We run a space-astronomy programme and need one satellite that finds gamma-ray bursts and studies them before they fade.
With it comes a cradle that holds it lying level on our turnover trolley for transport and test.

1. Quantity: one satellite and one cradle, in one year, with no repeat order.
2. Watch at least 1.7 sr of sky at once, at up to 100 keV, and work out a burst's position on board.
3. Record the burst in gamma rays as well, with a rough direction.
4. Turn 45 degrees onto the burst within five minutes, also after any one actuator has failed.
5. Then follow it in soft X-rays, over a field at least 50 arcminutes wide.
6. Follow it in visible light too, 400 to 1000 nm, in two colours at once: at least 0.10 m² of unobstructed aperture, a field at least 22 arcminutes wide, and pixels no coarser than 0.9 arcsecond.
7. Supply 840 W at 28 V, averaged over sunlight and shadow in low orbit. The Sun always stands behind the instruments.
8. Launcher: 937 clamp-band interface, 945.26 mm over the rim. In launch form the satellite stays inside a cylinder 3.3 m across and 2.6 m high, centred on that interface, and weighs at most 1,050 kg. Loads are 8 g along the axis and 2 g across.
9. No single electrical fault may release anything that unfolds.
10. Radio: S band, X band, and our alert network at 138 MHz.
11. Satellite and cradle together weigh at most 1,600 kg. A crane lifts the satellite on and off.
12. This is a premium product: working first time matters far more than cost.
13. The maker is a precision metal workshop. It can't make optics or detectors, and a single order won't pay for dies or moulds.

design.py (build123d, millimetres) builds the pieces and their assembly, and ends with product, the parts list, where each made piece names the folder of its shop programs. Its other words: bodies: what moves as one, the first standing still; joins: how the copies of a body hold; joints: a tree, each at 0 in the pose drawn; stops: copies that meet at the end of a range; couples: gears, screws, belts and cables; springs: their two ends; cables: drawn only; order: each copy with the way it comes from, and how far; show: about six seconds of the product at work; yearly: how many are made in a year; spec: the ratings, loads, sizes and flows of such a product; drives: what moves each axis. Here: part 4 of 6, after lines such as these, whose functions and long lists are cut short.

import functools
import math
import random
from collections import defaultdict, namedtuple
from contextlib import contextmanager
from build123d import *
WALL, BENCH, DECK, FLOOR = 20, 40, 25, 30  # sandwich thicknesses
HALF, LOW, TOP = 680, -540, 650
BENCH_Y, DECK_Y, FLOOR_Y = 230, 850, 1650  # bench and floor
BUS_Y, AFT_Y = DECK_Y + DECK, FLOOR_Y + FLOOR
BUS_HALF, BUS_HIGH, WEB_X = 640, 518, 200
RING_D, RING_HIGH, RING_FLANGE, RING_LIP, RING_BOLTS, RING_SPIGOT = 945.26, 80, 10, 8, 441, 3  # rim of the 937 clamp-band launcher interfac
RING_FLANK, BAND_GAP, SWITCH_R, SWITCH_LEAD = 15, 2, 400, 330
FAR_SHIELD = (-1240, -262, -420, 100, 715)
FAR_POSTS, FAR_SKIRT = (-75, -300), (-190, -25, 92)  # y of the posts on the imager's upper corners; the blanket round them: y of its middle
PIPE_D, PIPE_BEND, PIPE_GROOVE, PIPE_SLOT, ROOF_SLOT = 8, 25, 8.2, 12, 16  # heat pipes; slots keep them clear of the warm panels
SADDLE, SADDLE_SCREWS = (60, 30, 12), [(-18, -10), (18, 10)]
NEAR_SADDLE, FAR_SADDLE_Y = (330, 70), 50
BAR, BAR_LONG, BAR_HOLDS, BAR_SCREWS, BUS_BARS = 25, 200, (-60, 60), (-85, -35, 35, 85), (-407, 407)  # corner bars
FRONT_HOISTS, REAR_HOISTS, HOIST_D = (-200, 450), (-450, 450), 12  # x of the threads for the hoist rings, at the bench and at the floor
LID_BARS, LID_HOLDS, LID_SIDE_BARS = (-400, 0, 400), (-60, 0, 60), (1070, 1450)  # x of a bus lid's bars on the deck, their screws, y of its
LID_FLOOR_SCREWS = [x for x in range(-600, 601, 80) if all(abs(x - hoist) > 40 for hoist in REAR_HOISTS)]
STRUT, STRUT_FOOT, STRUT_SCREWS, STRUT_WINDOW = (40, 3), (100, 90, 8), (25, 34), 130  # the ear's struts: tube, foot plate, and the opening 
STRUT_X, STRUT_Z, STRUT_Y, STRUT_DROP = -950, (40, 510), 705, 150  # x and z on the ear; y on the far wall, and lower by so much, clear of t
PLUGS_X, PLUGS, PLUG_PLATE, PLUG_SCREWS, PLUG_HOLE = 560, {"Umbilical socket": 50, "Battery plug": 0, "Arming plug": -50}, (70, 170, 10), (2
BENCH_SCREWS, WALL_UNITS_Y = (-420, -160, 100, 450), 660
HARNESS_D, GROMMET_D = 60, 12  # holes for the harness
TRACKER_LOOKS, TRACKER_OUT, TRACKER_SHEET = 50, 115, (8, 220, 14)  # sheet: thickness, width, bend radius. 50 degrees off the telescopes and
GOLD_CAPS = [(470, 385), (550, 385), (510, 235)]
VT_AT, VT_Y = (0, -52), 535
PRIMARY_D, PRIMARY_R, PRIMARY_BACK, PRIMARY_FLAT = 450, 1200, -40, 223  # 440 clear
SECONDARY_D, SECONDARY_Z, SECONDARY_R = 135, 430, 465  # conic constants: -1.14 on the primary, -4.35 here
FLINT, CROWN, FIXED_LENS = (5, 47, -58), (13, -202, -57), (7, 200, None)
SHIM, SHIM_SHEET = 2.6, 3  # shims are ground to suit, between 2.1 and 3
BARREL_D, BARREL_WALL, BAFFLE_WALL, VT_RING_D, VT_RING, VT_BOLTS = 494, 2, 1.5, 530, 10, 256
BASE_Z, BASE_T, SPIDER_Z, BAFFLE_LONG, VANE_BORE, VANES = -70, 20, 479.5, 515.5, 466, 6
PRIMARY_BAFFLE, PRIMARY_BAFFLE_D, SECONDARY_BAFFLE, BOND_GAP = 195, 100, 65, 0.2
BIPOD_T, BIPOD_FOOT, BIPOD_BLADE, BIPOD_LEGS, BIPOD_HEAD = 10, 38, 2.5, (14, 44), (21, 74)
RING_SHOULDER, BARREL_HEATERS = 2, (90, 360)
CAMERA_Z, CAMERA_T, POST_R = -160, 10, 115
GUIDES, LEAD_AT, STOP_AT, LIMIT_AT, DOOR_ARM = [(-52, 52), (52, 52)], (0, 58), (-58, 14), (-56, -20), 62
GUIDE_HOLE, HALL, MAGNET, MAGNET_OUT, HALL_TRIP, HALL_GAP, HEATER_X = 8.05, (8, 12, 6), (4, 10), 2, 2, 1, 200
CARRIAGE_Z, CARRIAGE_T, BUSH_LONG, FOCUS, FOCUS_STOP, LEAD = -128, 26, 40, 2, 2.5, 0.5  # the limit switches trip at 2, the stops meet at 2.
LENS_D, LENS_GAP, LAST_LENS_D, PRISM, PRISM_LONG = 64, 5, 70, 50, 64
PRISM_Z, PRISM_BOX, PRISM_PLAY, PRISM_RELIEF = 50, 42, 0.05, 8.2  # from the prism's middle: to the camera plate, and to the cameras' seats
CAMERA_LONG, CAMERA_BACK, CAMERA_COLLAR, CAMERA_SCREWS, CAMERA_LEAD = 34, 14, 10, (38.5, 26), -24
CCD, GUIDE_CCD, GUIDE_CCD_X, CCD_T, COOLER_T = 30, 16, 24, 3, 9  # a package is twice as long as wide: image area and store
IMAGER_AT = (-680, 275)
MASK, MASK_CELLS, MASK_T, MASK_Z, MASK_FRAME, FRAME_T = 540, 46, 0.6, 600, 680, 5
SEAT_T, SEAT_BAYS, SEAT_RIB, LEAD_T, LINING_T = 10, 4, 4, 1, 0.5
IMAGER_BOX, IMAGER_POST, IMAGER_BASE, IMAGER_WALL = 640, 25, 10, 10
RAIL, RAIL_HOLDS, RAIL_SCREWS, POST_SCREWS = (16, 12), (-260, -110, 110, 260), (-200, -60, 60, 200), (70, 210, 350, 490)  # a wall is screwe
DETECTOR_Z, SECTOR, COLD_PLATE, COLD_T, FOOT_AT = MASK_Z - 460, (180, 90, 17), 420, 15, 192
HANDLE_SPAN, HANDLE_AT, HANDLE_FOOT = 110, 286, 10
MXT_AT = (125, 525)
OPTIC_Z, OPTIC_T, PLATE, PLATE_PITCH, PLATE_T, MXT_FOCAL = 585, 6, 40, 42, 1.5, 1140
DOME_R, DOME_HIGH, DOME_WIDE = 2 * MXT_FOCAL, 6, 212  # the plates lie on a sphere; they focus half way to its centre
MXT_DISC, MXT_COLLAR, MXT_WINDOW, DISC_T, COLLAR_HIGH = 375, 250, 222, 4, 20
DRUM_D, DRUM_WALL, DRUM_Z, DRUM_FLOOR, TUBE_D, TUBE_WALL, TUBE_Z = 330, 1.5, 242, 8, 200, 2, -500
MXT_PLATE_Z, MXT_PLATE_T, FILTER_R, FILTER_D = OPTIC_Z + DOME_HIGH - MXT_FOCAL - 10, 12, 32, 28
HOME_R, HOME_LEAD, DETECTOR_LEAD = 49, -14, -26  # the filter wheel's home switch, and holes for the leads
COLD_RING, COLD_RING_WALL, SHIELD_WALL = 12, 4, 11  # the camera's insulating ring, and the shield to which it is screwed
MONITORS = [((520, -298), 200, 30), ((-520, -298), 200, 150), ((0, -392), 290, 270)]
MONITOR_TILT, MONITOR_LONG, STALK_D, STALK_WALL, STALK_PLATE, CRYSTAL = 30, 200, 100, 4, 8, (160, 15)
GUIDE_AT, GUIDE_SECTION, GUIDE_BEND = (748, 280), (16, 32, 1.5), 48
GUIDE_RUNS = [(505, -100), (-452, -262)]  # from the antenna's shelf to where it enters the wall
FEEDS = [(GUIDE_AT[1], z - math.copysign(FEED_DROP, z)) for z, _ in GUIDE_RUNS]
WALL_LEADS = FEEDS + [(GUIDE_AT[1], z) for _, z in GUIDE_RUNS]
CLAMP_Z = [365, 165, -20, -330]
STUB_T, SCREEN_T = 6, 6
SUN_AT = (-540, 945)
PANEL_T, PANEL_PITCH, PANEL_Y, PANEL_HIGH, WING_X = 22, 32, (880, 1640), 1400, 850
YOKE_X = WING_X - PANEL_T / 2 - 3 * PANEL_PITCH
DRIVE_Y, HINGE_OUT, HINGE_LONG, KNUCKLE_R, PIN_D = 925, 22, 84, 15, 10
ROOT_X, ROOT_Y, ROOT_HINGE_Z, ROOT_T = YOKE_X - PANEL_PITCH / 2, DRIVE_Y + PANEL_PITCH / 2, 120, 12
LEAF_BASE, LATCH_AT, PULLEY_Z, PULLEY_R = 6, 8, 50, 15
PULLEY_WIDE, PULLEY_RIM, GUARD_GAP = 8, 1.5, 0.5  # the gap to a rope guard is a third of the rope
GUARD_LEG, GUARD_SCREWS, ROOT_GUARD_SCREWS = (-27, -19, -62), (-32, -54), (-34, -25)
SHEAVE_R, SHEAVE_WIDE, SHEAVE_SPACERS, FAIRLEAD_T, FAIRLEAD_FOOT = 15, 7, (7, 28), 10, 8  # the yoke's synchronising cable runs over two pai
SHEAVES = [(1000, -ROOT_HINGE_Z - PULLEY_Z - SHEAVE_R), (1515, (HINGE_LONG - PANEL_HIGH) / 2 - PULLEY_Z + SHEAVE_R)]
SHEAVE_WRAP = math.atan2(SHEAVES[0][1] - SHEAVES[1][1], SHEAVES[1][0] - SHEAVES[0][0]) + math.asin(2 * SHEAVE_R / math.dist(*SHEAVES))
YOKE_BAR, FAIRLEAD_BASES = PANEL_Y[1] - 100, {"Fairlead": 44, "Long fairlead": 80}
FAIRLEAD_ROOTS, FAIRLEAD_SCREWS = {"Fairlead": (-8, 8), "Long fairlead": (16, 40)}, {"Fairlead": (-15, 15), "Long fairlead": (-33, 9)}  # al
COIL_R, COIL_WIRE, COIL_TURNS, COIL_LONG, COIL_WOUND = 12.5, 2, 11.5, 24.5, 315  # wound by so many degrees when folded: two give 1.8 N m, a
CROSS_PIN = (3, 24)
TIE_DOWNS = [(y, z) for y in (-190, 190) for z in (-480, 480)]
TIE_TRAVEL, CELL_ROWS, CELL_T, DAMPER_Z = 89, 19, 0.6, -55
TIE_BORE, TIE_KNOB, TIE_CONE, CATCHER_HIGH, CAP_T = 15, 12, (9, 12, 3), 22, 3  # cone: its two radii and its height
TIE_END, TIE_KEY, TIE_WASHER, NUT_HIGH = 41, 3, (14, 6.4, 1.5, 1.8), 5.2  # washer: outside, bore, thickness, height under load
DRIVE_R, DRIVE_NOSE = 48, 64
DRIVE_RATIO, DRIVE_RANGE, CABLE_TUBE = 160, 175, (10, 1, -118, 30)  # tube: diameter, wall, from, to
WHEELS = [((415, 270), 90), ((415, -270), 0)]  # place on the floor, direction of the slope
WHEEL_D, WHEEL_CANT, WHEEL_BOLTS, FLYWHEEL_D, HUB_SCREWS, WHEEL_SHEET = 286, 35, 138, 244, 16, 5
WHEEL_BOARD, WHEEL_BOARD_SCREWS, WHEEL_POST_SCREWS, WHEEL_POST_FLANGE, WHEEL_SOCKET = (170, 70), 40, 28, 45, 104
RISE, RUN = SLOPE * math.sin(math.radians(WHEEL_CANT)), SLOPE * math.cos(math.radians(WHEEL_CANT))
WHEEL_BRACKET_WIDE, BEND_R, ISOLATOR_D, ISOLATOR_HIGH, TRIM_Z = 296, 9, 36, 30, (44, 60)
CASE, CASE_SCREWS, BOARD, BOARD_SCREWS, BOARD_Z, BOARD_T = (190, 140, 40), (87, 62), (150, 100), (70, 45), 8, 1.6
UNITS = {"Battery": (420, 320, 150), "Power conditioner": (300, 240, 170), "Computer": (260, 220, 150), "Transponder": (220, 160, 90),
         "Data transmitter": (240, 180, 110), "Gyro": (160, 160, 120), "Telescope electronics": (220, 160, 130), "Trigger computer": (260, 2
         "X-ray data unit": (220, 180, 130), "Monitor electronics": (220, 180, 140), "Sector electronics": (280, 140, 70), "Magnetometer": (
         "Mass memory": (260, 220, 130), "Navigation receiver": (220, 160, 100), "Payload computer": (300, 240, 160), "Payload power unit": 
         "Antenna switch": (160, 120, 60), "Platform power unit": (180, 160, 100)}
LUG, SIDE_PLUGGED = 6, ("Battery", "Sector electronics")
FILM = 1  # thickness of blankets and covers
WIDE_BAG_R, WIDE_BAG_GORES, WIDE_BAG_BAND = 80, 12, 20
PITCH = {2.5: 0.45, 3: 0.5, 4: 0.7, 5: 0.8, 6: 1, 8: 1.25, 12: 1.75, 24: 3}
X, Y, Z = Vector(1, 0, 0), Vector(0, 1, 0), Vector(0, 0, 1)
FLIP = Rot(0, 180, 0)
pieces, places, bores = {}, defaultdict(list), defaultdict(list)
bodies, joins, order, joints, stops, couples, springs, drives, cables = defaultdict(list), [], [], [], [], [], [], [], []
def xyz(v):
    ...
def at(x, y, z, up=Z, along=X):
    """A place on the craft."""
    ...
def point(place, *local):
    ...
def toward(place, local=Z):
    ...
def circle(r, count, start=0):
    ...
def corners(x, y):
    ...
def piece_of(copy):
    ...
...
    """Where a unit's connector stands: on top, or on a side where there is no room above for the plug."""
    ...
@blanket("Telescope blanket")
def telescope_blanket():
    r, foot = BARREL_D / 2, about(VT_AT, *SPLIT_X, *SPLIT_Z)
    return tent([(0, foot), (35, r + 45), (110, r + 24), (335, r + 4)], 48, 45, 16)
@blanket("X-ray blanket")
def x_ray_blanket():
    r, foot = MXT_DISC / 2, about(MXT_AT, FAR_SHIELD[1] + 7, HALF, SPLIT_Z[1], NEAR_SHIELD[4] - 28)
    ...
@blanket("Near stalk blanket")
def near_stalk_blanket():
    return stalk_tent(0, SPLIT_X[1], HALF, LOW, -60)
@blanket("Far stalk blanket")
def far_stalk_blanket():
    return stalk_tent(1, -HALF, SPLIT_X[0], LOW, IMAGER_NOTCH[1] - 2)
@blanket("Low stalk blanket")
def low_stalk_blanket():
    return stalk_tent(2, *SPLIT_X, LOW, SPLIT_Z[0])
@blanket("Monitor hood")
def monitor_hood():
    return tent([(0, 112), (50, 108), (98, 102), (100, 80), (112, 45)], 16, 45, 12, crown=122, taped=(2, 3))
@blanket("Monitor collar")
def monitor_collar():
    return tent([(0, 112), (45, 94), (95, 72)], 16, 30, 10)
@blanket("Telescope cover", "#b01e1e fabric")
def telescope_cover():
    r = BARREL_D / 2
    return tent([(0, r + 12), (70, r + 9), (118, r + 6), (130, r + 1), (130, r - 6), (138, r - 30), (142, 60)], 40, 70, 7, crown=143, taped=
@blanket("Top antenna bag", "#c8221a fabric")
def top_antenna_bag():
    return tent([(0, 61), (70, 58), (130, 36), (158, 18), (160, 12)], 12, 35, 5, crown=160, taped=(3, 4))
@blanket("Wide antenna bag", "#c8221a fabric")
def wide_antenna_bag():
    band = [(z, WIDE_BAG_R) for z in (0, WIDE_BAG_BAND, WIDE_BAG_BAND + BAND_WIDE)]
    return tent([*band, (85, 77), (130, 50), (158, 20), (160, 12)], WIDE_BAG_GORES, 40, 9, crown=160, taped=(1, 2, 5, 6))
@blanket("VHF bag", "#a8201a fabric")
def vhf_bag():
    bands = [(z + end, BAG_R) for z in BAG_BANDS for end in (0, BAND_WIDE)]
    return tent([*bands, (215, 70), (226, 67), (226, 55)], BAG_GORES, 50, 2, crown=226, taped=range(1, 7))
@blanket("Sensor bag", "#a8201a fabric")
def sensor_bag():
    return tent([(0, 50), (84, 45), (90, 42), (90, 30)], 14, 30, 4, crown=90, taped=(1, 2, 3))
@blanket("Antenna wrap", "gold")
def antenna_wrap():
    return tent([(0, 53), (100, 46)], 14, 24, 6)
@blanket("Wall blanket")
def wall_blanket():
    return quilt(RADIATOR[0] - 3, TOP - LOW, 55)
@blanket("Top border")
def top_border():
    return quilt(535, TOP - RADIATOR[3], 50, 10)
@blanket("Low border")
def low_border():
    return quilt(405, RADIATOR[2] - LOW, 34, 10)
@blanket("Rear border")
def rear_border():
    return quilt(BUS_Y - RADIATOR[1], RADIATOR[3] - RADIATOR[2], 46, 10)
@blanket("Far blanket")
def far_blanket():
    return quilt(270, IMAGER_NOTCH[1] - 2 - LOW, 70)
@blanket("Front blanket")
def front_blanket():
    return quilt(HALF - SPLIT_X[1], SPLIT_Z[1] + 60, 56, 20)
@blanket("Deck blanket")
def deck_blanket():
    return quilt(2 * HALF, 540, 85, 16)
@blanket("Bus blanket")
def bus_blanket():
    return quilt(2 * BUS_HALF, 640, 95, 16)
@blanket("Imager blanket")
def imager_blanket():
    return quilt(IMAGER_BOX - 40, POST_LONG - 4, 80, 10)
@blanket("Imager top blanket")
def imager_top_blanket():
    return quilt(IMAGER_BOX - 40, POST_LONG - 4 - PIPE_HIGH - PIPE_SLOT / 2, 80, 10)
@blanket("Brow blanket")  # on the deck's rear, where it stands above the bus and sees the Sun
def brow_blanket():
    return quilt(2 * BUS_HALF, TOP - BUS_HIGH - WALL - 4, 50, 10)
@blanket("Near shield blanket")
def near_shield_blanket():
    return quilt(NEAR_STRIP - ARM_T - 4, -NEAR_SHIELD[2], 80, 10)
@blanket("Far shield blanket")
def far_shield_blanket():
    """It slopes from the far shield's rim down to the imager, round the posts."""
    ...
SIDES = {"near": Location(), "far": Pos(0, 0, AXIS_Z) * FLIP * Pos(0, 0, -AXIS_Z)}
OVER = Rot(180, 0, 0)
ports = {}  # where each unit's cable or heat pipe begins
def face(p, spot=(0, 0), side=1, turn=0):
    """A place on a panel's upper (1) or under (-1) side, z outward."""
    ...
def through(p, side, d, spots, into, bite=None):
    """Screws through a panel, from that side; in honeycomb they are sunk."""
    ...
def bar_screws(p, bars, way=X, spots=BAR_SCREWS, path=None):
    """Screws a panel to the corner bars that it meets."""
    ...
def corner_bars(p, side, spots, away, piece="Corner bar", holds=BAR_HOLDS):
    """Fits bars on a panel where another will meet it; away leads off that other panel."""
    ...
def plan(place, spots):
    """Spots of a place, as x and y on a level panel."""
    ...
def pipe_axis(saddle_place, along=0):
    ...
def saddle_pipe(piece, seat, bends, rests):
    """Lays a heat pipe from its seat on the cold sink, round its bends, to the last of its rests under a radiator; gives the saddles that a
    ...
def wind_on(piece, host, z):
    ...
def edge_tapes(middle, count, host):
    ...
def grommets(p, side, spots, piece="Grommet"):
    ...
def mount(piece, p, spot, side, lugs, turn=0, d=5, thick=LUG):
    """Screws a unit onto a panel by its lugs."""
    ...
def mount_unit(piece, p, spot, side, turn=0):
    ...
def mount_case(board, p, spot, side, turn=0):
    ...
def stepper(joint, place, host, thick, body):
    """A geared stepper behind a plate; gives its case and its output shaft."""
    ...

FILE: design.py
def reaction_wheel(name, floor_panel, spot, turn):
    foot, isolators = face(floor_panel, spot, 1, turn) * Pos(0, 0, ISOLATOR_HIGH), {}
    for seat in [(x, y) for x in (-RUN / 2 - 22, RUN / 2 + 26) for y in (-110, 110)]:
        bore(floor_panel.core, foot * Pos(*seat, -ISOLATOR_HIGH), 5, 16, PITCH[5])
        isolators[seat] = put("Isolator", foot * Pos(*seat, -ISOLATOR_HIGH), travel=30)
    bracket = put("Wheel bracket", foot)
    for seat, isolator in isolators.items():
        screws(5, foot * Pos(0, 0, WHEEL_SHEET), [seat], WHEEL_SHEET, bracket, isolator, bite=6)
    w = foot * Pos(0, 0, (WHEEL_SHEET + RISE) / 2) * Rot(0, -WHEEL_CANT, 0) * Pos(-6, 0, WHEEL_SHEET / 2)
    with aside(name + " unit", toward(w), 100):
        base = put("Wheel base", w)
        with aside(name + " bearings", toward(w), 100):
            post = put("Bearing post", w)
            rings = [bearing("6001", w * Pos(0, 0, 14), post, name, way=-Z)]
            put("Bearing spacer", w, name, travel=60)
            rings.append(bearing("6001", w * Pos(0, 0, 44), post, name))
            stator = put("Wheel stator", w, glue=post)
            shaft = put("Wheel shaft", w, name, press=rings)
            washer = put("Preload washer", w * Pos(0, 0, 11), name, -Z, glue=rings[0])
            joins.append([*screws(5, w * Pos(0, 0, 11) * OVER, [(0, 0)], 3.5, washer, shaft, name, bite=6), washer, "glue"])  # staked with epoxy: the wheel turns both ways
        post_screws = screws(5, w * OVER, circle(WHEEL_POST_SCREWS, 6), 10, base, post, bite=6)  # metal to metal, and within reach from below
        board = put("Wheel board", w * Pos(0, 0, 16))
        screws(3, w * Pos(0, 0, 16 + BOARD_T), circle(WHEEL_BOARD_SCREWS, 4, 45), BOARD_T, board, post, bite=4)
        with aside(name + " rotor", toward(w), 100):
            flywheel = put("Flywheel", w, name)
            magnets = put("Wheel magnet ring", w, name, -Z, glue=flywheel)
            screws(3, w * Pos(0, 0, 66), circle(38, 3), 5, flywheel, magnets, name)
        screws(4, w * Pos(0, 0, 66), circle(HUB_SCREWS, 6), 5, flywheel, shaft, name)  # the rotor comes off, to free the board
        for z, heavy in zip(TRIM_Z, (1, 4)):  # the rotor is balanced on its own bearings, in two planes, to 2 g mm
            for k in range(6):
                mouth = w * Rot(0, 0, 30 + 60 * k) * Pos(FLYWHEEL_D / 2, 0, z) * Rot(0, 90, 0)
                bore(flywheel, mouth, 4, 8, PITCH[4])
                if k == heavy:
                    set_screw(4, mouth, 7, flywheel, name)
        put("Wheel seal", w * Pos(0, 0, 17.7))
        cover = put("Wheel cover", w)
        screws(4, w * Pos(0, 0, 15), circle(WHEEL_BOLTS, 4), 5, cover, base)
        mouth = w * Pos(WHEEL_SOCKET, 0, 0) * OVER
        bore(base, mouth, 12, 12, 1)
        put("Socket", mouth, travel=30)
        vent = w * Pos(-WHEEL_SOCKET, 0, 0) * OVER
        bore(base, vent, 8, 12, 1)
        put("Vent plug", vent, travel=30)
    for fitting in (mouth, vent):
        bore(bracket, fitting * OVER, 22, WHEEL_SHEET)
    for head in post_screws:
        bore(bracket, place_of(head) * OVER, 11, WHEEL_SHEET)
    screws(4, w * Pos(0, 0, 15), circle(WHEEL_BOLTS, 4, 45), 15, [cover, base], bracket, bite=4)
    hinge(name, "craft", name, w)
    drives.append({"joint": name, "by": [stator, magnets], "rated": 0.1, "peak": 0.15, "speed": 36000})
    ports[name] = w


def wing_drive(side, wall):
    d, name, motor = face(wall, (DRIVE_Y, 0), -1) * OVER, f"{side} wing drive", f"{side} wing motor"
    with aside(name + " unit", -toward(d), 120):
        housing = put("Drive housing", d)
        rings = [bearing("6807", d * Pos(0, 0, z), housing, name, way=way) for z, way in ((8, -Z), (57, Z))]
        shaft = put("Drive shaft", d, name, press=rings)
        retainer = put("Bearing retainer", d * Pos(0, 0, 7), name, -Z)
        flexspline = put("Flexspline", d, name, -Z)
        screws(5, d * Pos(0, 0, 2) * OVER, circle(12, 8), 6, [flexspline, retainer], shaft, name)
        tube = put("Cable tube", d, name, -Z, glue=shaft)
        put("Cable grip", d * Pos(0, 0, DRIVE_FACE + 4), name, travel=20, glue=shaft)
        spline = put("Circular spline", d, way=-Z)
        screws(3, d * Pos(0, 0, -31) * OVER, circle(31, 12), 7, spline, housing)
        with aside(motor + " shaft", -toward(d), 150):
            quill = put("Motor shaft", d, motor)
            rotor = put("Drive rotor", d, motor, glue=quill)
            generator = put("Wave generator", d, motor, glue=quill)
            rings = [bearing("6802", d * Pos(0, 0, z), f"Drive cap-{len(places['Drive cap']) + 1}", motor, way=-Z) for z in (-67, -72)]
            joins.extend([ring, quill, "press"] for ring in rings)
            put("Shaft collar", d, motor, -Z, 30, glue=quill)
        stator = put("Drive stator", d, way=-Z, glue=housing)
        cap = put("Drive cap", d, way=-Z, travel=100)  # it slips over the outer rings, wet with retaining compound
        screws(3, d * Pos(0, 0, -90) * OVER, circle(DRIVE_R - 5, 4, 45), 10, cap, housing)
        put("Encoder head", d, way=-Z, glue=cap)
        put("Encoder ring", d, name, -Z, glue=tube)
        slip = [enter("Slip ring case", d), enter("Slip ring rotor", d, name, glue=tube)]
        step(slip, -toward(d), 60)
        screws(3, d * Pos(0, 0, -94) * OVER, circle(28, 3), 4, slip[0], cap)
    for host, z, size in ((housing, -66, 5), (cap, -84, 4)):  # ways for the motor's and the encoder's leads
        bore(host, d * Pos(0, -DRIVE_R, z) * Rot(90, 0, 0), size, DRIVE_R - 21)
    through(wall, 1, 5, [(DRIVE_Y + y, z) for y, z in circle(DRIVE_R - 7, 6, 30)], housing)
    root = put("Root plate", d * Pos(0, 0, DRIVE_FACE), name)
    screws(5, d * Pos(0, 0, DRIVE_FACE + ROOT_T), circle(22.5, 6, 30), ROOT_T, root, shaft, name)
    hinge(name, "craft", name, d, range=[-DRIVE_RANGE, DRIVE_RANGE], after={f"{side} root": 90})
    hinge(motor, "craft", motor, d)
    couples.append({"follows": motor, "drive": name, "ratio": -DRIVE_RATIO, "between": [generator, flexspline], "unit": True})
    drives.append({"joint": name, "by": [stator, rotor], "rated": 52, "peak": 96, "speed": 0.6})  # peak: the motor's, at 75% in the gear. The tie-downs carry the folded wing; open, it is balanced
    ports[name] = d
    return root


def hinge_leaf(place, host, body, floats=False):
    leaf = put("Floating leaf" if floats else "Hinge leaf", place, body, Y, 40)
    seat = place * Plane((0, LEAF_BASE - HINGE_OUT, 0), x_dir=X, z_dir=Y).location
    screws(4, seat, [(-PANEL_PITCH / 2, z) for z in (-36, 36)], LEAF_BASE, leaf, host, body, bite=9)
    bore(leaf, seat * Pos(-COIL_R, COIL_LONG / 2), COIL_WIRE + 0.4, LEAF_BASE)
    if not floats:
        bore(leaf, place * Pos(-LATCH_AT, LATCH_AT, KNUCKLES[1][1]), 3.2, 8)  # the latch drops in here
    return leaf


def hinge_spring(piece, place, opened, links):
    spring = enter(piece, place, links[0])
    step([spring, enter("Spring arbor", place, links[0])], toward(place * Rot(0, 0, opened), Y), 60)
    tips = [xyz(point(place * turn, -COIL_R, 1 - HINGE_OUT, -COIL_LONG / 2)) for turn in (Location(), Rot(0, 0, opened) * FLIP)]
    springs.append({"copy": spring, "from": [links[0], tips[0]], "to": [links[1], tips[1]]})


def hinge_pin_in(piece, leaves, links, outward, keyed, way_out=()):
    """The pin goes in from the wing's edge and is cross-pinned to one leaf; the latch sits at its other end. way_out: the moves by which the small parts are reached."""
    tail, turn = int(toward(place_of(leaves[0])).dot(outward) < 0), place_of(leaves[keyed]) * Rot(0, 0, 45)
    pin = put(piece, turn if keyed == tail else turn * FLIP, links[keyed], travel=70)
    across = turn * Pos(0, 0, sum(KNUCKLES[0]) / 2) * Rot(-90, 0, 0)
    for host in (pin, leaves[keyed]):
        bore(host, across * Pos(0, 0, KNUCKLE_R), CROSS_PIN[0], 2 * KNUCKLE_R)
    step([enter("Cross pin", across, links[keyed], press=[leaves[keyed], pin])], [toward(across) * 28, *way_out])
    if piece_of(leaves[tail]) == "Hinge leaf":
        latch = place_of(leaves[tail]) * Pos(-LATCH_AT, -LATCH_AT, -KNUCKLES[1][1]) * OVER
        bore(leaves[tail], latch * Pos(0, 0, 8.2), 6, 8, 1)
        step([enter("Latch plunger", latch, links[tail])], [toward(latch) * (40 if way_out else 12), *way_out])


def fairleads(s, yoke_core, body):
    """Both strands of the yoke's synchronising cable turn on sheaves, once near the root and once near the first fold."""
    back, (near, far) = YOKE_X - PANEL_T / 2, SHEAVES
    seats = (s * at(back + FAIRLEAD_T, near[0], near[1] + FAIRLEAD_OUT[0][0], -X, Y), s * at(back + FAIRLEAD_T, YOKE_BAR, far[1] + FAIRLEAD_OUT[1][1], -X, -Z))
    short, long = SHEAVE_SPACERS
    stacks = ((-short - SHEAVE_WIDE / 2, FAIRLEAD_T + long + SHEAVE_WIDE / 2), (-1.5 * SHEAVE_WIDE, -SHEAVE_WIDE / 2))
    wrap = Y * math.sin(SHEAVE_WRAP / 2) + toward(s) * math.cos(SHEAVE_WRAP / 2)  # each keeper stands over the middle of the rope's wrap
    for (piece, spots), seat, (out, along), stack, length, keeper in zip(FAIRLEAD_SCREWS.items(), seats, FAIRLEAD_OUT, stacks, (65, 30), (wrap, -wrap)):
        arm, axle = put(piece, seat, body, Y, 30, glue=yoke_core), seat * Pos(along, out, 0)
        screws(4, seat * Pos(0, FAIRLEAD_FOOT, FAIRLEAD_T / 2) * Rot(-90, 0, 0), [(x, 0) for x in spots], FAIRLEAD_FOOT, arm, yoke_core, body, bite=10)
        bore(arm, axle * Pos(0, 0, FAIRLEAD_T), 6.1, FAIRLEAD_T)
        if stack[1] > 0:
            put("Sheave spacer", axle * Pos(0, 0, FAIRLEAD_T), body, travel=30)
            put("Short spacer", axle * Pos(0, 0, -short), body, -Z, 30)
        for z in stack[::-1]:
            place = ports["sheave", body, piece, z == stack[0]] = Plane(point(axle, 0, 0, z), x_dir=keeper, z_dir=toward(axle)).location
            put("Sheave", place, body, Z if z > 0 else -Z, 30)
        put(screw(6, length), axle * Pos(0, 0, max(stack[1] + SHEAVE_WIDE / 2, FAIRLEAD_T)), body, travel=length + 10)
        put("Nut M6", axle * Pos(0, 0, stack[0] - SHEAVE_WIDE / 2) * OVER, body, travel=20)


def rope_guard(leaf, outward, host, body):
    """Beside a leaf, on the panel's edge that faces outward."""
    way, middle = math.copysign(1, toward(place_of(leaf)).dot(outward)), sum(GUARD_LEG[:2]) / 2
    level = lambda z: place_of(leaf) * Pos(0, 0, way * z)
    shim = put("Guard shim", level((HINGE_LONG + GUARD_SHIM) / 2) * Pos(0, 0, -GUARD_SHIM / 2), body, way * Z, 20)
    guard = put("Rope guard", level(PULLEY_Z) * Pos(0, 0, -PULLEY_WIDE / 2), body, way * Z, 20)
    top = level(PULLEY_Z + PULLEY_WIDE / 2) * (Location() if way > 0 else OVER)
    screws(3, top, [(middle, way * y) for y in GUARD_SCREWS], PULLEY_WIDE + GUARD_SHIM, [guard, shim], host, body, bite=8)


def tie_rod(name, seat, p, bush, link):
    """A hold-down rod, which lies loose in the outer panel until the wing is on its posts."""
    put("Tie-down mask", seat, link, glue=p.over)
    catcher = put("Rod catcher", seat, link, glue=bush)
    buffer = put("Rod buffer", seat * Pos(0, 0, KNOB_Z + TIE_TRAVEL), link, -Z, 60, glue=bush)
    rod = put("Tie rod", seat, name, -Z)
    slide(name, link, name, seat, range=[0, TIE_TRAVEL])
    stops.append({"joint": name, "at": TIE_TRAVEL, "between": [rod, buffer]})
    return catcher


def tension(name, catcher, link):
    """With its knob latched in the release nut, the rod gets the spring that draws it out, and is tensioned to 4 kN, 4.8 N m, and locked."""
    seat, washers = place_of(catcher), CATCHER_HIGH + CAP_T + TIE_WASHER[3]
    spring = put("Tie spring", seat * Pos(0, 0, SPRING_SEAT), link, travel=60)
    springs.append({"copy": spring, "from": [link, xyz(point(seat, 0, 0, SPRING_SEAT))], "to": [name, xyz(point(seat, 0, 0, CATCHER_HIGH))]})
    cap = put("Spring cap", seat * Pos(0, 0, CATCHER_HIGH), name, travel=30)
    put("Conical washer", seat * Pos(0, 0, washers) * OVER, name, -Z, 30)
    put("Conical washer", seat * Pos(0, 0, washers), name, travel=30)
    for k in (0, 1):
        put("Nut M6", seat * Pos(0, 0, washers + TIE_WASHER[3] + k * NUT_HIGH), name, travel=30)
    stops.append({"joint": name, "at": 0, "between": [cap, catcher]})


def wing(side, wall, root_plate):
    s, middle = SIDES[side], sum(PANEL_Y) / 2
    links = [f"{side} {link}" for link in ("wing drive", "yoke", "inner panel", "middle panel", "outer panel")]
    names = [f"{side} {fold}" for fold in ("root", "inner fold", "middle fold", "outer fold")]
    out, up = toward(s, X), toward(s, Z)
    pivots = [[s * at(ROOT_X, ROOT_Y, z, -Z, Y) for z in (ROOT_HINGE_Z, -ROOT_HINGE_Z)]]
    for k, way in enumerate((1, -1, 1)):
        y = middle + way * (PANEL_Y[1] - middle + HINGE_OUT)
        pivots.append([s * at(YOKE_X + (k + 0.5) * PANEL_PITCH, y, j * (PANEL_HIGH - HINGE_LONG) / 2, way * Z, X) for j in (1, -1)])
    leaves = [[[hinge_leaf(p, root_plate, links[0])] for p in pivots[0]], [[], []], [[], []], [[], []]]
    for n, (y, z) in enumerate(TIE_DOWNS, 1):
        foot = face(wall, (middle + y, z))
        with aside(f"{side} tie-down {n}", out, 100):
            post = put("Tie-down post", foot)
            put("Release nut", foot, way=-Z, glue=post)
        screws(5, foot * Pos(0, 0, 6), circle(27, 4, 45), 6, post, wall.core)
    bushes, cores, rods = [], [], {}
    with aside(f"{side} wing", out):
        for k, link in enumerate(links[1:]):
            x = YOKE_X + k * PANEL_PITCH
            with aside(link + " laid up", out, 200):
                if k == 0:
                    p = panel("Yoke", s * at(x - PANEL_T / 2, 0, 0, X, Y), link)
                    fairleads(s, p.core, link)
                else:
                    way = -1 if k == 2 else 1
                    p = panel("Wing panel", s * at(x - way * PANEL_T / 2, middle, 0, way * X, Y), link, "Wing panel face")
                    cells = put("Solar cells", face(p), link, glue=p.over)
                    bushes.append([put("Outer bush" if k == 3 else "Panel bush", s * at(x + PANEL_T / 2 - PANEL_PITCH, middle + y, z, X, Y), link, -Z, glue=p.core) for y, z in TIE_DOWNS])
                cores.append(p.core)
                if k == 3:
                    put("Panel edge tape", s * at(x + PANEL_T / 4, PANEL_Y[0], 0, -Y, X), link, travel=5, glue=p.core)
                for j in (0, 1):
                    leaves[k][j].append(hinge_leaf(pivots[k][j] * Rot(0, 0, 90 * (k == 0)) * FLIP, p.core, link, j * k > 0))
                    if k < 3:
                        leaves[k + 1][j].append(hinge_leaf(pivots[k + 1][j], p.core, link, j > 0))
                    if k == 0:
                        hinge_spring("Root spring", pivots[0][j], 90, links[:2])
                for n, (y, z) in enumerate(TIE_DOWNS if k == 3 else ()):
                    rod = f"{side} tie rod {n + 1}"
                    rods[rod] = tie_rod(rod, face(p, (y, z)), p, bushes[-1][n], link)
                    put("Lead tape", face(p, (y, z - math.copysign(107, z))) * Pos(0, 0, CELL_T), link, travel=5, glue=cells)
            for j, outward in enumerate((up, -up) if k else ()):
                hinge_spring("Fold spring", pivots[k][j], 0, links[k:k + 2])
                hinge_pin_in("Hinge pin", leaves[k][j], links[k:k + 2], outward, int((k, j) not in ((1, 0), (2, 1))))
        for k, j in enumerate((1, 0, 1)):  # a synchronising cable runs along one edge of the yoke and of the first two panels
            for leaf in [leaves[k + 1][j][0]] + [leaves[k][j][1]] * (k > 0):
                rope_guard(leaf, (up, -up)[j], cores[k], links[k + 1])
    for j, outward in enumerate((up, -up)):
        hinge_pin_in(("Hinge pin", "Root pin")[j], leaves[0][j], links[:2], outward, 0, [-Y * 100, out * 600])
    seat = s * at(ROOT_X, ROOT_Y, -ROOT_PLATE_HALF - ROOT_GUARD_T)
    guard = put("Root guard", seat, links[0], -Z, 20)
    screws(3, seat * OVER, [(-HINGE_OUT - ROOT_T / 2, -y) for y in ROOT_GUARD_SCREWS], ROOT_GUARD_T, guard, root_plate, links[0])
    for rod, catcher in rods.items():
        tension(rod, catcher, links[-1])
    d = s * at(ROOT_X, ROOT_Y, DAMPER_Z)
    damper = [enter("Damper case", d, links[0]), enter("Damper lever", d, links[1])]
    step(damper, -Y, 100)
    screws(4, d * Pos(-HINGE_OUT - ROOT_T / 2, -PANEL_PITCH / 2 - 32, 0) * Rot(90, 0, 0), [(0, -8), (0, 8)], 5, damper[0], root_plate, links[0])
    screws(4, d * Pos(PANEL_PITCH / 2, HINGE_OUT - 5, 27) * Rot(90, 0, 0), [(0, 0)], 5, damper[1], cores[0], links[1], travel=200)
    for k, name in enumerate(names):
        hinge(name, links[k], links[k + 1], pivots[k][0], range=[0, 180 if k else 90], after={rod: TIE_TRAVEL for rod in rods})
        stops.append({"joint": name, "at": 180 if k else 90, "between": leaves[k][0]})
        if k:
            stops.append({"joint": name, "at": 0, "between": [bushes[k - 1][0], bushes[k - 2][0] if k > 1 else f"Tie-down post-{len(places['Tie-down post']) - 3}"]})
            couples.append({"follows": name, "drive": names[k - 1], "ratio": 2 if k == 1 else 1, "cable": True})
    ports[side] = (links, [[p.position for p in pair] for pair in pivots])


def plug_plate(floor_panel, turn):
    """Each half of the bus has its own umbilical socket, battery plug and arming plug."""
    inside = face(floor_panel, turn=turn) * Pos(PLUGS_X, 0, 0)
    seat, thick = inside * Pos(0, 0, -FLOOR) * OVER, PLUG_PLATE[2]
    holder = put("Plug plate", seat, travel=30)
    screws(5, seat * Pos(0, 0, thick), corners(*PLUG_SCREWS), thick, holder, floor_panel.core)
    for piece, z in PLUGS.items():
        bore(floor_panel.core, inside * Pos(0, z, 0), PLUG_HOLE, FLOOR)
        put("Floor grommet", inside * Pos(0, z, 0), travel=35, glue=floor_panel.core)
        mouth = seat * Pos(0, -z, thick)
        bore(holder, mouth, 20, thick, 1.5)
        ports[put(piece, mouth, travel=30)] = mouth * Pos(0, 0, -8) * OVER


def bus():
    """Webs and sides are bolted through corner bars to the floor's solid grid and to the deck; 48 bolts take the floor to the launch ring."""
    floor_panel = panel("Floor", at(0, AFT_Y, 0, -Y))
    for spot in SWITCH_LEADS:
        bore(floor_panel.core, face(floor_panel, spot), GROMMET_D, FLOOR)
    grommets(floor_panel, 1, SWITCH_LEADS, "Long grommet")
    for sign in (1, -1):
        mount("Separation switch", floor_panel, (0, sign * SWITCH_R), -1, [(-26, 0), (26, 0)], 90 - 90 * sign, 4)
        for x in REAR_HOISTS:
            bore(floor_panel.core, at(x, FLOOR_Y + FLOOR / 2, sign * BUS_HIGH, sign * Z), HOIST_D, 2 * HOIST_D, PITCH[HOIST_D])
    for turn in (0, 180):
        plug_plate(floor_panel, turn)
    mount("Torque rod", floor_panel, (-60, 0), 1, corners(220, 30), 90)
    for k, (sign, ((x, z), turn)) in enumerate((sign, wheel) for sign in (1, -1) for wheel in WHEELS):
        reaction_wheel(f"wheel {k + 1}", floor_panel, (sign * x, sign * z), turn + 90 * (1 - sign))
    webs, sides, roots, fore, side_bars = {}, {}, {}, [], []
    both_ends = lambda p: [corner_bars(p, -1, [(y, z) for z in BUS_BARS], away) for y, away in ((BUS_Y, Y), (FLOOR_Y, -Y))]
    for side, s in SIDES.items():
        with aside(f"{side} shear web", -Y, 900):
            web = webs[side] = panel("Shear web", s * at(WEB_X - WALL / 2, 0, 0, X, Y))
            bars = both_ends(web)
            mount_unit("Battery", web, (1380, 0), -1, -90)
            mount_unit("Gyro", web, (1080, 330), -1)
            mount_unit("Transponder", web, (1200, 330), 1)
            mount_unit("Data transmitter", web, (1200, -330), 1)
            mount_case("Power board", web, (1200, 0), 1, 90)
            mount_unit("Platform power unit", web, (1400, 0), 1)
            if side == "near":
                mount_unit("Antenna switch", web, (1080, -330), -1)
            else:
                mount_case("Stepper board", web, (1100, -330), -1, 90)
        fore += bars[0]
        bar_screws(floor_panel, bars[1])
        through(floor_panel, -1, 5, [(toward(s, X).X * WEB_X, z) for z in (-130, 130)], web.core)
    ring_place = at(0, AFT_Y, 0, Y)
    screws(8, ring_place * Pos(0, 0, RING_FLANGE), circle(RING_BOLTS, 48, 3.75), RING_FLANGE, put("Launch ring", ring_place), floor_panel.core)
    with aside("deck", -Y):
        deck_panel = panel("Deck", at(0, BUS_Y, 0, -Y))
        for sign in (1, -1):
            mount_unit("Mass memory", deck_panel, (sign * 415, -sign * 320), -1)
            mount_unit("Navigation receiver", deck_panel, (sign * 415, sign * 320), -1)
    bar_screws(deck_panel, fore)
    for side, s in SIDES.items():
        sign = toward(s, X).X
        through(deck_panel, 1, 5, [(sign * WEB_X, z) for z in (-130, 130)], webs[side].core)
        with aside(f"{side} bus side", toward(s, X), 600):
            wall = sides[side] = panel("Bus side", s * at(BUS_HALF - WALL, 0, 0, X, Y))
            bars = both_ends(wall)
            for way in (1, -1):
                side_bars += corner_bars(wall, -1, [(y, way * BUS_HIGH) for y in LID_SIDE_BARS], -way * toward(s))
            grommets(wall, -1, [(sum(PANEL_Y) / 2 + y, z) for y, z in TIE_DOWNS])
            roots[side] = wing_drive(side, wall)
            mount_unit("Power conditioner", wall, (1220, 230), -1, 90)
            mount_unit("Computer", wall, (1220, -230), -1, 90)
        for bulkhead, way, pair in zip((deck_panel, floor_panel), (1, -1), bars):
            bar_screws(bulkhead, pair)
            through(bulkhead, way, 5, [(sign * (BUS_HALF - WALL / 2), z) for z in (-150, 150)], wall.core)
    mount("Torque rod", deck_panel, (0, -430), 1, corners(220, 30))
    put("Ring blanket", face(floor_panel, side=-1), glue=floor_panel.under)
    for turn in (0, 180):
        half = face(floor_panel, side=-1, turn=turn)
        step([enter("Floor blanket", half, glue=floor_panel.under)], [Y * 45, toward(half, X) * 500])  # in under the ring's lip
    return deck_panel, floor_panel, webs, sides, side_bars, roots


def bus_lid_on(side, deck_panel, floor_panel, webs, side_bars):
    """The two lids carry the sideways load from the deck to the floor, 6 kN each at 2 g: under 700 N on any M6. Taking one off opens all three bays."""
    out = toward(SIDES[side])
    bars = [bar for bar in side_bars if toward(place_of(bar), X).dot(out) < 0]
    for x in LID_BARS:
        place = SIDES[side] * at(x, BUS_Y + BAR / 2, BUS_HIGH - BAR / 2, X, -Z)
        bars.append(put("Lid bar", place, way=-X, travel=40))
        screws(6, place * Plane(Y * BAR / 2, x_dir=Z, z_dir=Y).location, [(z, 0) for z in LID_HOLDS], BAR, bars[-1], deck_panel.core)
    with aside(f"{side} bus lid", out, 200):
        lid = panel("Bus lid", SIDES[side] * at(0, 0, BUS_HIGH))
        grommets(lid, -1, [SUN_AT])
        if side == "near":
            mount("Torque rod", lid, (0, 1262), -1, corners(220, 30), 90)
        else:
            mount_unit("Magnetometer", lid, (0, 1100), -1)
    bar_screws(lid, bars)
    through(lid, 1, 6, [(x, FLOOR_Y + FLOOR / 2) for x in LID_FLOOR_SCREWS], floor_panel.core)
    for other, web in webs.items():
        through(lid, 1, 5, [(WEB_X if other == side else -WEB_X, y) for y in (905, 1150, 1400)], web.core)
    sensor = mount("Sun sensor", lid, SUN_AT, 1, [(-52, 0), (52, 0)], d=4)
    put("Sensor bag", place_of(sensor) * Pos(0, 0, 15), glue=sensor)
    put("Bus blanket", face(lid, (0, 1320)), glue=lid.over)

def visible_telescope():
    v = at(VT_AT[0], VT_Y, VT_AT[1], -Y)
    level = lambda z, spot=(0, 0): v * Pos(*spot, z)
    back = BASE_Z - BASE_T
    base = put("Telescope baseplate", level(back))
    bipods = []
    for k in range(3):
        turn = v * Rot(0, 0, 90 + 120 * k)
        bipods.append(put("Bipod", turn * Plane((PRIMARY_FLAT + BOND_GAP, 0, BASE_Z), x_dir=Y, z_dir=X).location, way=Y))
        screws(4, turn * Pos(PRIMARY_FLAT + BOND_GAP + BIPOD_T / 2, 0, back) * OVER, [(0, -BIPOD_FOOT), (0, BIPOD_FOOT)], BASE_T, base, bipods[-1], bite=5)
    posts = [put("Camera post", level(CAMERA_Z, spot), way=-Z) for spot in circle(POST_R, 4)]
    for post, spot in zip(posts, circle(POST_R, 4)):
        screws(5, level(BASE_Z), [spot], BASE_T, base, post)
    put("Primary baffle", level(back), glue=base)
    put("Primary mirror", v, glue=[put("Bond pad", place_of(bipod) * Pos(0, 0, -BOND_GAP), way=-Z, travel=20, glue=bipod) for bipod in bipods])
    for spot in GUIDES:
        put("Guide rod", level(0, spot), way=-Z, glue=base)
    put("Hall switch", level(back, LIMIT_AT) * OVER, glue=base)
    for x in (HEATER_X, -HEATER_X):
        put("Film heater", level(back, (x, 0)) * OVER * Rot(0, 0, 90), travel=20, glue=base)
    with aside("focus cell", Y, 100):
        carriage = put("Lens carriage", level(CARRIAGE_Z), "focus")
        bushes = [put("Guide bush", level(BUSH_Z, spot), "focus", glue=carriage) for spot in GUIDES]
        bore(carriage, level(CARRIAGE_Z + CARRIAGE_T, LIMIT_AT), MAGNET[0] + 0.1, CARRIAGE_T)
        for end in (level(CARRIAGE_Z - MAGNET_OUT, LIMIT_AT), level(CARRIAGE_Z + CARRIAGE_T + MAGNET_OUT, LIMIT_AT) * OVER):
            put("Magnet", end, "focus", -Z, 20, glue=carriage)
        nut = put("Lead nut", level(CARRIAGE_Z, LEAD_AT), "focus", -Z, glue=carriage)
        put("Focus lens", level(CARRIAGE_Z + 2), "focus", glue=carriage)
        put("Lens spacer", level(CARRIAGE_Z + 2 + CROWN[0]), "focus")
        put("Flint lens", level(CARRIAGE_Z + 2 + CROWN[0] + LENS_GAP), "focus", glue=carriage)
    for spot in GUIDES:
        spring = put("Focus spring", level(CAMERA_Z, spot), way=-Z)
        springs.append({"copy": spring, "from": ["craft", xyz(point(v, *spot, CAMERA_Z))], "to": ["focus", xyz(point(v, *spot, BUSH_Z))]})
    rear = CAMERA_Z - CAMERA_T
    with aside("camera plate", Y, 150):
        deck_plate = put("Camera plate", level(rear))
        stop, perch = put("Stop post", level(CAMERA_Z, STOP_AT)), put("Switch post", level(CAMERA_Z, LIMIT_AT))
        for post, spot in ((stop, STOP_AT), (perch, LIMIT_AT)):
            screws(4, level(rear, spot) * OVER, [(0, 0)], CAMERA_T, deck_plate, post)
        put("Hall switch", level(CAMERA_Z + SWITCH_POST, LIMIT_AT), glue=perch)
        put("Fixed lens", level(rear + 2), glue=deck_plate)
        with aside("focal planes", Y, 100):
            housing = put("Prism housing", level(rear))
            centre = level(rear - PRISM_Z)
            put("Prism half", centre * FLIP, way=-Z, glue=put("Prism half", centre, glue=housing))
            for colour, turn in (("red", OVER), ("blue", Rot(0, 90, 0))):
                c = centre * turn * Rot(0, 0, 90) * Pos(0, 0, PRISM_BOX + SHIM)
                shim, cold = put("Camera shim", c * Pos(0, 0, -SHIM), travel=20), CAMERA_LONG - CAMERA_BACK - COOLER_T
                collar = put("Camera collar", c, travel=20)
                with aside(colour + " camera", toward(c), 60):
                    cup = put("Camera cup", c)
                    cooler = put("CCD cooler", c * Pos(0, 0, cold), way=-Z, glue=cup)
                    for piece, x in [("Science CCD", 0)] + [("Guide CCD", x) for x in (-GUIDE_CCD_X, GUIDE_CCD_X) if colour == "blue"]:
                        put(piece, c * Pos(x, 0, cold - CCD_T), way=-Z, glue=cooler)
                screws(3, c * Pos(0, 0, CAMERA_LONG), corners(*CAMERA_SCREWS), CAMERA_LONG + SHIM, [cup, collar, shim], housing)
                bore(cup, c * Pos(0, CAMERA_LEAD, CAMERA_LONG), 8, CAMERA_BACK)
                ports["sink", colour] = (c * Pos(0, CCD / 2, CAMERA_LONG) * Rot(0, 0, 180 * (colour == "red")), cup)
                ports[colour] = c
        screws(3, level(CAMERA_Z), corners(35, 30), CAMERA_T, deck_plate, housing)
        focus_motor = stepper("focus", level(rear, LEAD_AT), deck_plate, CAMERA_T, "focus screw")
        lead = put("Lead screw", level(CAMERA_Z + 4, LEAD_AT), "focus screw")
        set_screw(3, level(CAMERA_Z + 10, LEAD_AT) * Rot(0, 90, 0) * Pos(0, 0, 7), 5, lead, "focus screw")
        pivot = level(CAMERA_Z + 1, (0, -DOOR_ARM))
        door_motor = stepper("door", level(rear, (0, -DOOR_ARM)), deck_plate, CAMERA_T, "door")
        hub = put("Door hub", pivot, "door")
        set_screw(3, pivot * Pos(8, 0, 4) * Rot(0, 90, 0), 6, hub, "door")
        door = put("Calibration door", pivot * Pos(0, 0, 13 + BOARD_T) * OVER, "door", -Z)
        screws(2.5, pivot * Pos(0, 0, 13 + BOARD_T), [(0, -10.5), (0, 10.5)], BOARD_T, door, hub, "door")
    for post, spot in zip(posts, circle(POST_R, 4)):
        screws(5, level(rear, spot) * OVER, [(0, 0)], CAMERA_T, deck_plate, post)
    bolts = circle(VT_BOLTS, 8, 22.5)
    with aside("barrel", -Y, 400):
        barrel = put("Telescope barrel", level(BASE_Z + RING_SHOULDER))
        flange = put("Telescope flange", level(VT_Y - BENCH_Y), glue=barrel)
        for z in BARREL_HEATERS:
            put("Barrel heater", level(z), way=Z if z > VT_Y - BENCH_Y else -Z, glue=barrel)
        rings = [put("Barrel ring", place, way=-Z, glue=barrel) for place in (level(BASE_Z), level(SPIDER_Z) * OVER)]
    screws(5, level(back) * OVER, bolts, BASE_T, base, rings[0])
    dowels(level(BASE_Z + RING_SHOULDER + VT_RING), circle(VT_BOLTS, 2), RING_SHOULDER + VT_RING, rings[0], base)
    with aside("secondary", -Y, 200):
        flexure = put("Secondary flexure", level(SECONDARY_Z + 22))
        put("Secondary mirror", level(SECONDARY_Z), way=-Z, glue=flexure)
        for spot in circle(26, 3):
            put("Secondary shim", level(SECONDARY_Z + 22 + SECONDARY_BACK, spot), travel=20)
        hood = put("Secondary baffle", level(SPIDER_Z))
        spider = put("Spider", level(SPIDER_Z))
        screws(4, level(SPIDER_Z + VT_RING), circle(26, 3), VT_RING + 4 + SHIM, [spider, hood], flexure)
    dowels(level(SPIDER_Z + VT_RING), circle(VT_BOLTS, 2), VT_RING, spider, rings[1])  # once the secondary is centred
    with aside("outer baffle", -Y, 100):
        baffle = put("Outer baffle", level(SPIDER_Z + VT_RING))
        collar = put("Baffle ring", level(SPIDER_Z + VT_RING), way=-Z, glue=baffle)
        for k in range(1, VANES + 1):
            put("Baffle vane", level(SPIDER_Z + VT_RING + k * (BAFFLE_LONG - 3) / VANES), travel=BAFFLE_LONG, glue=baffle)
    screws(5, level(SPIDER_Z + 2 * VT_RING), bolts, 2 * VT_RING, [collar, spider], rings[1])
    slide("focus", "craft", "focus", v, range=[-FOCUS_STOP, FOCUS_STOP])
    hinge("focus screw", "craft", "focus screw", level(0, LEAD_AT))
    hinge("door", "craft", "door", pivot, range=[0, 90])
    stops.extend([{"joint": "focus", "at": FOCUS_STOP, "between": [bushes[0], base]}, {"joint": "focus", "at": -FOCUS_STOP, "between": [carriage, stop]}])
    couples.append({"follows": "focus screw", "drive": "focus", "ratio": -360 / LEAD, "between": [lead, nut], "unit": True})
    drives.extend([{"joint": "focus", "by": list(focus_motor), "rated": 150, "peak": 300, "speed": 0.1}, {"joint": "door", "by": list(door_motor), "rated": 0.4, "peak": 0.6, "speed": 30}])
    ports["telescope"] = v
    return flange


def imager_rail(w, host):
    """Inside the wall at w, along the edge where it meets the base or the mask's seat."""
    high, deep = RAIL
    rail = put("Imager rail", w * Pos(0, 0, -deep), way=Y, travel=40)
    screws(4, w * Plane((0, high, -deep / 2), x_dir=X, z_dir=Y).location, [(x, 0) for x in RAIL_HOLDS], high, rail, host)
    return rail


def imager():
    e = at(IMAGER_AT[0], BENCH_Y, IMAGER_AT[1], -Y)
    level = lambda z, spot=(0, 0): e * Pos(*spot, z)
    base, corner = put("Imager base", e), (IMAGER_BOX - IMAGER_POST) / 2
    long, wide, high = UNITS["Sector electronics"]
    for x in (-75, 75):
        place = level(IMAGER_BASE, (x, 0)) * Rot(0, 0, -math.copysign(90, x))
        box = put("Sector electronics", place)
        screws(5, place * Pos(0, 0, LUG), corners(long / 2 + 9, wide / 2 - 12), LUG, box, base)
        ports[box] = place * connector("Sector electronics") * Pos(0, 0, 12)
    feet = [put("Cold plate foot", level(IMAGER_BASE, spot)) for spot in corners(FOOT_AT, FOOT_AT)]
    with aside("detector plane", -Y, 100):
        cold = put("Cold plate", level(COLD_Z))
        for spot in [(x * SECTOR[0] / 2, y * SECTOR[1]) for x in (-1, 1) for y in (-1.5, -0.5, 0.5, 1.5)]:
            screws(4, level(COLD_Z, spot) * OVER, [(-60, 0), (60, 0)], COLD_T, cold, put("Detector sector", level(COLD_Z + COLD_T, spot)), bite=5)
        seat, rest = level(COLD_Z) * OVER * Rot(0, 0, -90), at(IMAGER_AT[0], FAR_SADDLE_Y, FAR_SHIELD[4], -Z, -Y)
        saddles = saddle_pipe("Imager heat pipe", seat, [pipe_axis(rest, FAR_SADDLE_Y - pipe_axis(seat).Y)], [rest])
        screws(4, seat * Pos(0, 0, SADDLE[2]), SADDLE_SCREWS, SADDLE[2], saddles[0], cold)
    for foot, spot in zip(feet, corners(FOOT_AT, FOOT_AT)):
        screws(6, level(0, spot) * OVER, [(0, 0)], IMAGER_BASE, base, foot)
        screws(6, level(COLD_Z + COLD_T), [spot], COLD_T, cold, foot)
    turns, standoffs = [e * Rot(0, 0, 90 * k) for k in range(4)], []
    posts = [put("Imager post", turn * Pos(corner, corner, IMAGER_BASE)) for turn in turns]
    for turn, post in zip(turns, posts):
        screws(6, turn * Pos(corner, corner, 0) * OVER, [(0, 0)], IMAGER_BASE, base, post)
    sides = [turn * Plane((IMAGER_BOX / 2, 0, IMAGER_BASE), x_dir=Y, z_dir=X).location for turn in turns]
    rails, walls = [imager_rail(w, base) for w in sides], []
    for k, w in enumerate(sides):
        with aside(f"imager wall {k + 1}", -Y if k == 1 else toward(w), 120):
            walls.append(wall := panel("Imager top wall" if k == 1 else "Imager wall", w))
            lead_sheet = put("Lead sheet", w * Pos(0, 0, -LEAD_T), way=-Z, glue=wall.under)
            put("Imager lining", w * Pos(0, 0, -LEAD_T - LINING_T), way=-Z, glue=lead_sheet)
        through(wall, 1, 4, [(x, RAIL[0] / 2) for x in RAIL_SCREWS], rails[k])
        for post, x, stagger in ((posts[k], corner, 0), (posts[k - 1], -corner, 20)):
            through(wall, 1, 4, [(x, y - stagger) for y in POST_SCREWS], post)
            for y in FAR_POSTS if k == 1 else ():
                seat = face(wall, (x, BENCH_Y - y - IMAGER_BASE))
                standoffs.append(put("Short post", seat))
                screws(6, seat * Pos(0, 0, -IMAGER_WALL - IMAGER_POST) * OVER, [(0, 0)], IMAGER_WALL + IMAGER_POST, [post, wall.core], standoffs[-1])
    with aside("mask seat", -Y):
        stack = [put("Mask seat", level(MASK_Z - SEAT_T))]
        rails = [imager_rail(w * Pos(0, POST_LONG, 0) * Rot(0, 0, 180), stack[0]) for w in sides]
    stack += [put(piece, level(z)) for piece, z in (("Coded mask", MASK_Z), ("Mask frame", MASK_Z + MASK_T))]
    joins.append([stack[1], stack[0], "glue"])
    top = MASK_Z + MASK_T + FRAME_T
    for turn, post in zip(turns, posts):
        screws(6, turn * Pos(0, 0, top), [(corner, corner)], MASK_T + FRAME_T + SEAT_T, stack, post)
    for k, (wall, rail) in enumerate(zip(walls, rails)):
        through(wall, 1, 4, [(x, POST_LONG - RAIL[0] / 2) for x in RAIL_SCREWS], rail)
        put("Imager top blanket" if k == 1 else "Imager blanket", face(wall, (0, (POST_LONG + (k == 1) * (PIPE_HIGH + PIPE_SLOT / 2)) / 2)), travel=40, glue=wall.over)
    screws(4, level(top), circle(MASK_FRAME / 2 - 9, 4), MASK_T + FRAME_T, stack[1:], stack[0], bite=4)
    put("Warning placard", level(MASK_Z + MASK_T), glue=stack[1])  # taped on; it comes off before launch
    for y in (-HANDLE_AT, HANDLE_AT):
        handle = put("Handle", level(top, (0, y)))
        screws(4, level(top + HANDLE_FOOT, (0, y)), [(-HANDLE_SPAN / 2, 0), (HANDLE_SPAN / 2, 0)], HANDLE_FOOT + FRAME_T + MASK_T, [handle, *stack[1:]], stack[0], bite=4)
    for piece, spot, turn in (("Blue tape", (216, 307), 90), ("Blue tape", (-275, 307), 90), ("Tape", (203, -310), 0), ("Tape", (-276, -314), 0), ("Red tape", (210, -331), 0)):
        put(piece, level(top, spot) * Rot(0, 0, turn), travel=5, glue=stack[2])
    edge_tapes(level(MASK_Z - SEAT_T / 2, (MASK_FRAME / 2, 170)) * Rot(0, 90, 0) * Rot(0, 0, 90), 2, stack[0])
    ports["imager"] = e
    return base, [(6, plan(place_of(post), [(0, 0)]), post) for post in standoffs] + [(4, plan(rest, SADDLE_SCREWS), saddles[1])]


def x_ray_telescope():
    m = at(MXT_AT[0], BENCH_Y, MXT_AT[1], -Y)
    level = lambda z, spot=(0, 0): m * Pos(*spot, z)
    tube = put("X-ray tube", m)
    flange = put("X-ray flange", m, travel=400, glue=tube)
    drum = put("Drum", level(DRUM_Z), glue=put("Drum floor", level(DRUM_Z), glue=tube))
    rim = put("Drum ring", level(OPTIC_Z - OPTIC_T - 10), glue=drum)
    frame = put("Optic frame", level(OPTIC_Z - OPTIC_T))
    centre, pitch = level(OPTIC_Z + DOME_HIGH - DOME_R), math.degrees(PLATE_PITCH / DOME_R)
    step([enter("Micropore plate", centre * Rot(-j * pitch, i * pitch, 0) * Pos(0, 0, DOME_R), glue=frame) for i in range(-2, 3) for j in range(-2, 3)], -Y, 20)
    disc = put("Optic disc", level(OPTIC_Z))
    screws(4, level(OPTIC_Z + DISC_T), circle(DRUM_D / 2 - 9, 4), DISC_T + OPTIC_T, [disc, frame], rim)
    collar, seam = put("Optic collar", level(OPTIC_Z + DISC_T)), (MXT_COLLAR + MXT_WINDOW) / 4
    screws(3, level(OPTIC_Z + DISC_T + COLLAR_HIGH), corners(seam, 55) + corners(55, seam), DISC_T + COLLAR_HIGH, [collar, disc], frame)
    for spot in ((60, 140), (-60, -140)):
        put("Blue tape", level(OPTIC_Z + DISC_T, spot), travel=5, glue=disc)
    for angle in (20, 115, 160, 200, 295, 340):
        put("Tape", level(OPTIC_Z + DISC_T) * Rot(0, 0, angle) * Pos(MXT_DISC / 2 - 10, 0, 0) * Rot(0, 0, 90), travel=5, glue=disc)
    shield = put("X-ray camera shield", m, way=-Z, glue=tube)
    cold_ring = put("X-ray camera ring", level(MXT_PLATE_Z), way=-Z, travel=20)
    axle = level(MXT_PLATE_Z, (0, -FILTER_R))
    with aside("X-ray camera", Y, 100):
        deck_plate = put("X-ray camera plate", level(MXT_PLATE_Z - MXT_PLATE_T))
        rings = [bearing("6800", axle * Pos(0, 0, z), deck_plate, "filter wheel") for z in (-10, -5)]
        motor = stepper("filter wheel", axle * Pos(0, 0, -MXT_PLATE_T), deck_plate, MXT_PLATE_T, "filter wheel")
        put("X-ray detector", level(MXT_PLATE_Z), glue=deck_plate)
        ports["sink", "X-ray"] = (level(MXT_PLATE_Z - MXT_PLATE_T, (12, 22)) * OVER, deck_plate)
        put("Hall switch", axle * Pos(-HOME_R, 0, 0), glue=deck_plate)
        with aside("filter wheel with its magnet", -Y, 60):
            wheel = put("Filter wheel", axle, "filter wheel", press=rings)
            put("Magnet", axle * Pos(-HOME_R, 0, HALL[2] + HALL_GAP), "filter wheel", -Z, 20, glue=wheel)
        set_screw(3, axle * Pos(8, 0, 11) * Rot(0, 90, 0), 6, wheel, "filter wheel")
        for piece, spot in zip(("Optical filter", "Calibration source", "Shutter disc"), circle(FILTER_R, 4, 180)):
            put(piece, axle * Pos(*spot, 20), "filter wheel", glue=wheel)
        for spot, d in (((DETECTOR_LEAD, 0), 12), ((-HOME_R, HOME_LEAD), 10)):
            bore(deck_plate, level(MXT_PLATE_Z, spot), d, MXT_PLATE_T)
    screws(4, level(MXT_PLATE_Z - MXT_PLATE_T) * OVER, circle((TUBE_D - SHIELD_WALL) / 2, 6), MXT_PLATE_T + COLD_RING, [deck_plate, cold_ring], shield)
    hinge("filter wheel", "craft", "filter wheel", axle)
    drives.append({"joint": "filter wheel", "by": list(motor), "rated": 0.4, "peak": 0.6, "speed": 30})
    ports["X-ray"] = m
    return flange


def monitor(k, front):
    spot, long, lean = MONITORS[k]
    foot, axis = face(front, spot), face(front, spot, 1, lean)
    head = axis * Pos(0, 0, long) * Rot(0, MONITOR_TILT, 0)
    with aside(f"stalk {k + 1}", -Y):
        tube = put("Long stalk" if k == 2 else "Short stalk", axis * Pos(0, 0, STALK_PLATE))
        shoe = put("Stalk foot", foot, way=-Z, weld=tube)
        cap = put("Stalk head", head, weld=tube)
    screws(5, foot * Pos(0, 0, STALK_PLATE), corners(66, 48), STALK_PLATE, shoe, front.core)
    put(("Near", "Far", "Low")[k] + " stalk blanket", foot, glue=front.over)
    g = head * Pos(0, 0, STALK_PLATE)
    collar = put("Monitor collar", g * Pos(0, 0, MONITOR_LONG - 100) * OVER, way=-Z)
    housing = put("Monitor housing", g)
    screws(5, g * Pos(0, 0, 6), circle(30, 4), 6, housing, cap, bite=6)
    with aside(f"photomultiplier {k + 1}", toward(g)):
        tube = put("Photomultiplier", g, glue=housing)
        put("High-voltage supply", g, way=-Z, glue=tube)
    top = g * Pos(0, 0, MONITOR_LONG - 20)
    put("Crystal", top, glue=tube)
    can = put("Crystal can", top)
    screws(4, top * Pos(0, 0, 5), circle(90.5, 6), 5, can, housing)
    put("Monitor hood", g * Pos(0, 0, MONITOR_LONG - 100), glue=can, sew=collar)
    ports["monitor", k] = (axis, g)


def near_wall_fittings(wall):
    film = put("Mirror film", face(wall), glue=wall.over)
    for z in BENCH_SCREWS:
        bore(film, face(wall, (BENCH_Y + BENCH / 2, z)) * Pos(0, 0, FILM / 2), 10, FILM)
    grommets(wall, -1, WALL_LEADS)
    for spot in GOLD_CAPS:
        put("Gold cap", face(wall, spot) * Pos(0, 0, FILM / 2), travel=20, glue=film)
    bore(film, face(wall, FEEDS[1]) * Pos(0, 0, FILM / 2), GROMMET_D, FILM)
    clamps = []
    for z in CLAMP_Z:
        clamps.append(put("Waveguide clamp", at(*GUIDE_AT, z - 5), way=X))
        screws(4, face(wall, (GUIDE_AT[1], z), -1), [(-18, 0), (18, 0)], WALL + FILM / 2, [wall.core, film], clamps[-1], sunk=True)
    for piece, (z0, z1), held, bag in zip(("Long waveguide", "Short waveguide"), GUIDE_RUNS, (clamps[:3], clamps[3:]), ("Top antenna bag", "Wide antenna bag")):
        seat = face(wall, (GUIDE_AT[1], z1)) * Pos(0, 0, FILM / 2)
        flange = put("Waveguide flange", seat)
        screws(4, seat * Pos(0, 0, 5), corners(25, 18), 5 + FILM / 2, [flange, film], wall.core)
        bore(film, seat, 12, FILM)
        guide = put(piece, at(*GUIDE_AT, z0), way=X, glue=[flange, *held])
        top = at(*GUIDE_AT, z0, Z if z0 > z1 else -Z)
        shelf = put("Antenna shelf", top, way=X, glue=guide)
        through(wall, -1, 4, [(GUIDE_AT[1] + y, z0 + math.copysign(5, z0)) for y in (-38, 38)], shelf)
        antenna = put("Helix antenna", top * Pos(0, 0, 10))
        screws(4, top * OVER, circle(33, 4, 45), 10, shelf, antenna)
        put("Antenna wrap", top * Pos(0, 0, 10), glue=shelf)
        cover = put(bag, top * Pos(0, 0, 112), glue=antenna)
    wind_on("Antenna band", cover, WIDE_BAG_BAND)
    mount("Antenna screen", wall, (380, LOW + 30), 1, [(15, 0), (65, 0)], d=4, thick=SCREEN_T)


def star_tracker(seat, bench_panel):
    """On a bracket behind the bench; it looks forward past the bench's edge."""
    thick, looks = TRACKER_SHEET[0], math.radians(TRACKER_LOOKS)
    bracket = put("Tracker bracket", seat, travel=100)
    screws(6, seat * Pos(0, 0, thick), [(x, y) for x in (-82, -30) for y in (-95, -5)], thick, bracket, bench_panel.core)
    dowels(seat * Pos(0, 0, thick), [(-56, -95), (-56, -5)], thick, bracket, bench_panel.core)
    place = seat * Plane((thick / 2, 0, TRACKER_OUT), x_dir=(0, -math.cos(looks), -math.sin(looks)), z_dir=X).location
    screws(5, place * Pos(0, 0, LUG), corners(69, 45), LUG, put("Star tracker", place, travel=60), bracket)


def ear_strut(z, bench_panel, wall):
    """From the outer band of the ear to the far wall."""
    thick = STRUT_FOOT[2]
    start = point(at(STRUT_X, BENCH_BACK + thick, z))
    seats = [Plane(end - way * thick, x_dir=way.cross(STRUT_RUN).cross(way), z_dir=way).location for end, way in ((start, Y), (start + STRUT_RUN, -X))]
    with aside(f"ear strut {len(places['Ear strut']) + 1}", Y - X, 100):
        tube = put("Ear strut", Pos(start) * STRUT_AXES.location)
        feet = [put("Strut foot", seat, way=-Z, travel=30, weld=tube) for seat in seats]
    for seat, foot, host in zip(seats, feet, (bench_panel, wall)):
        screws(6, seat * Pos(0, 0, thick), corners(*STRUT_SCREWS), thick, foot, host.core, bite=6)
    wind_on("Strut wrap", tube, STRUT[0])
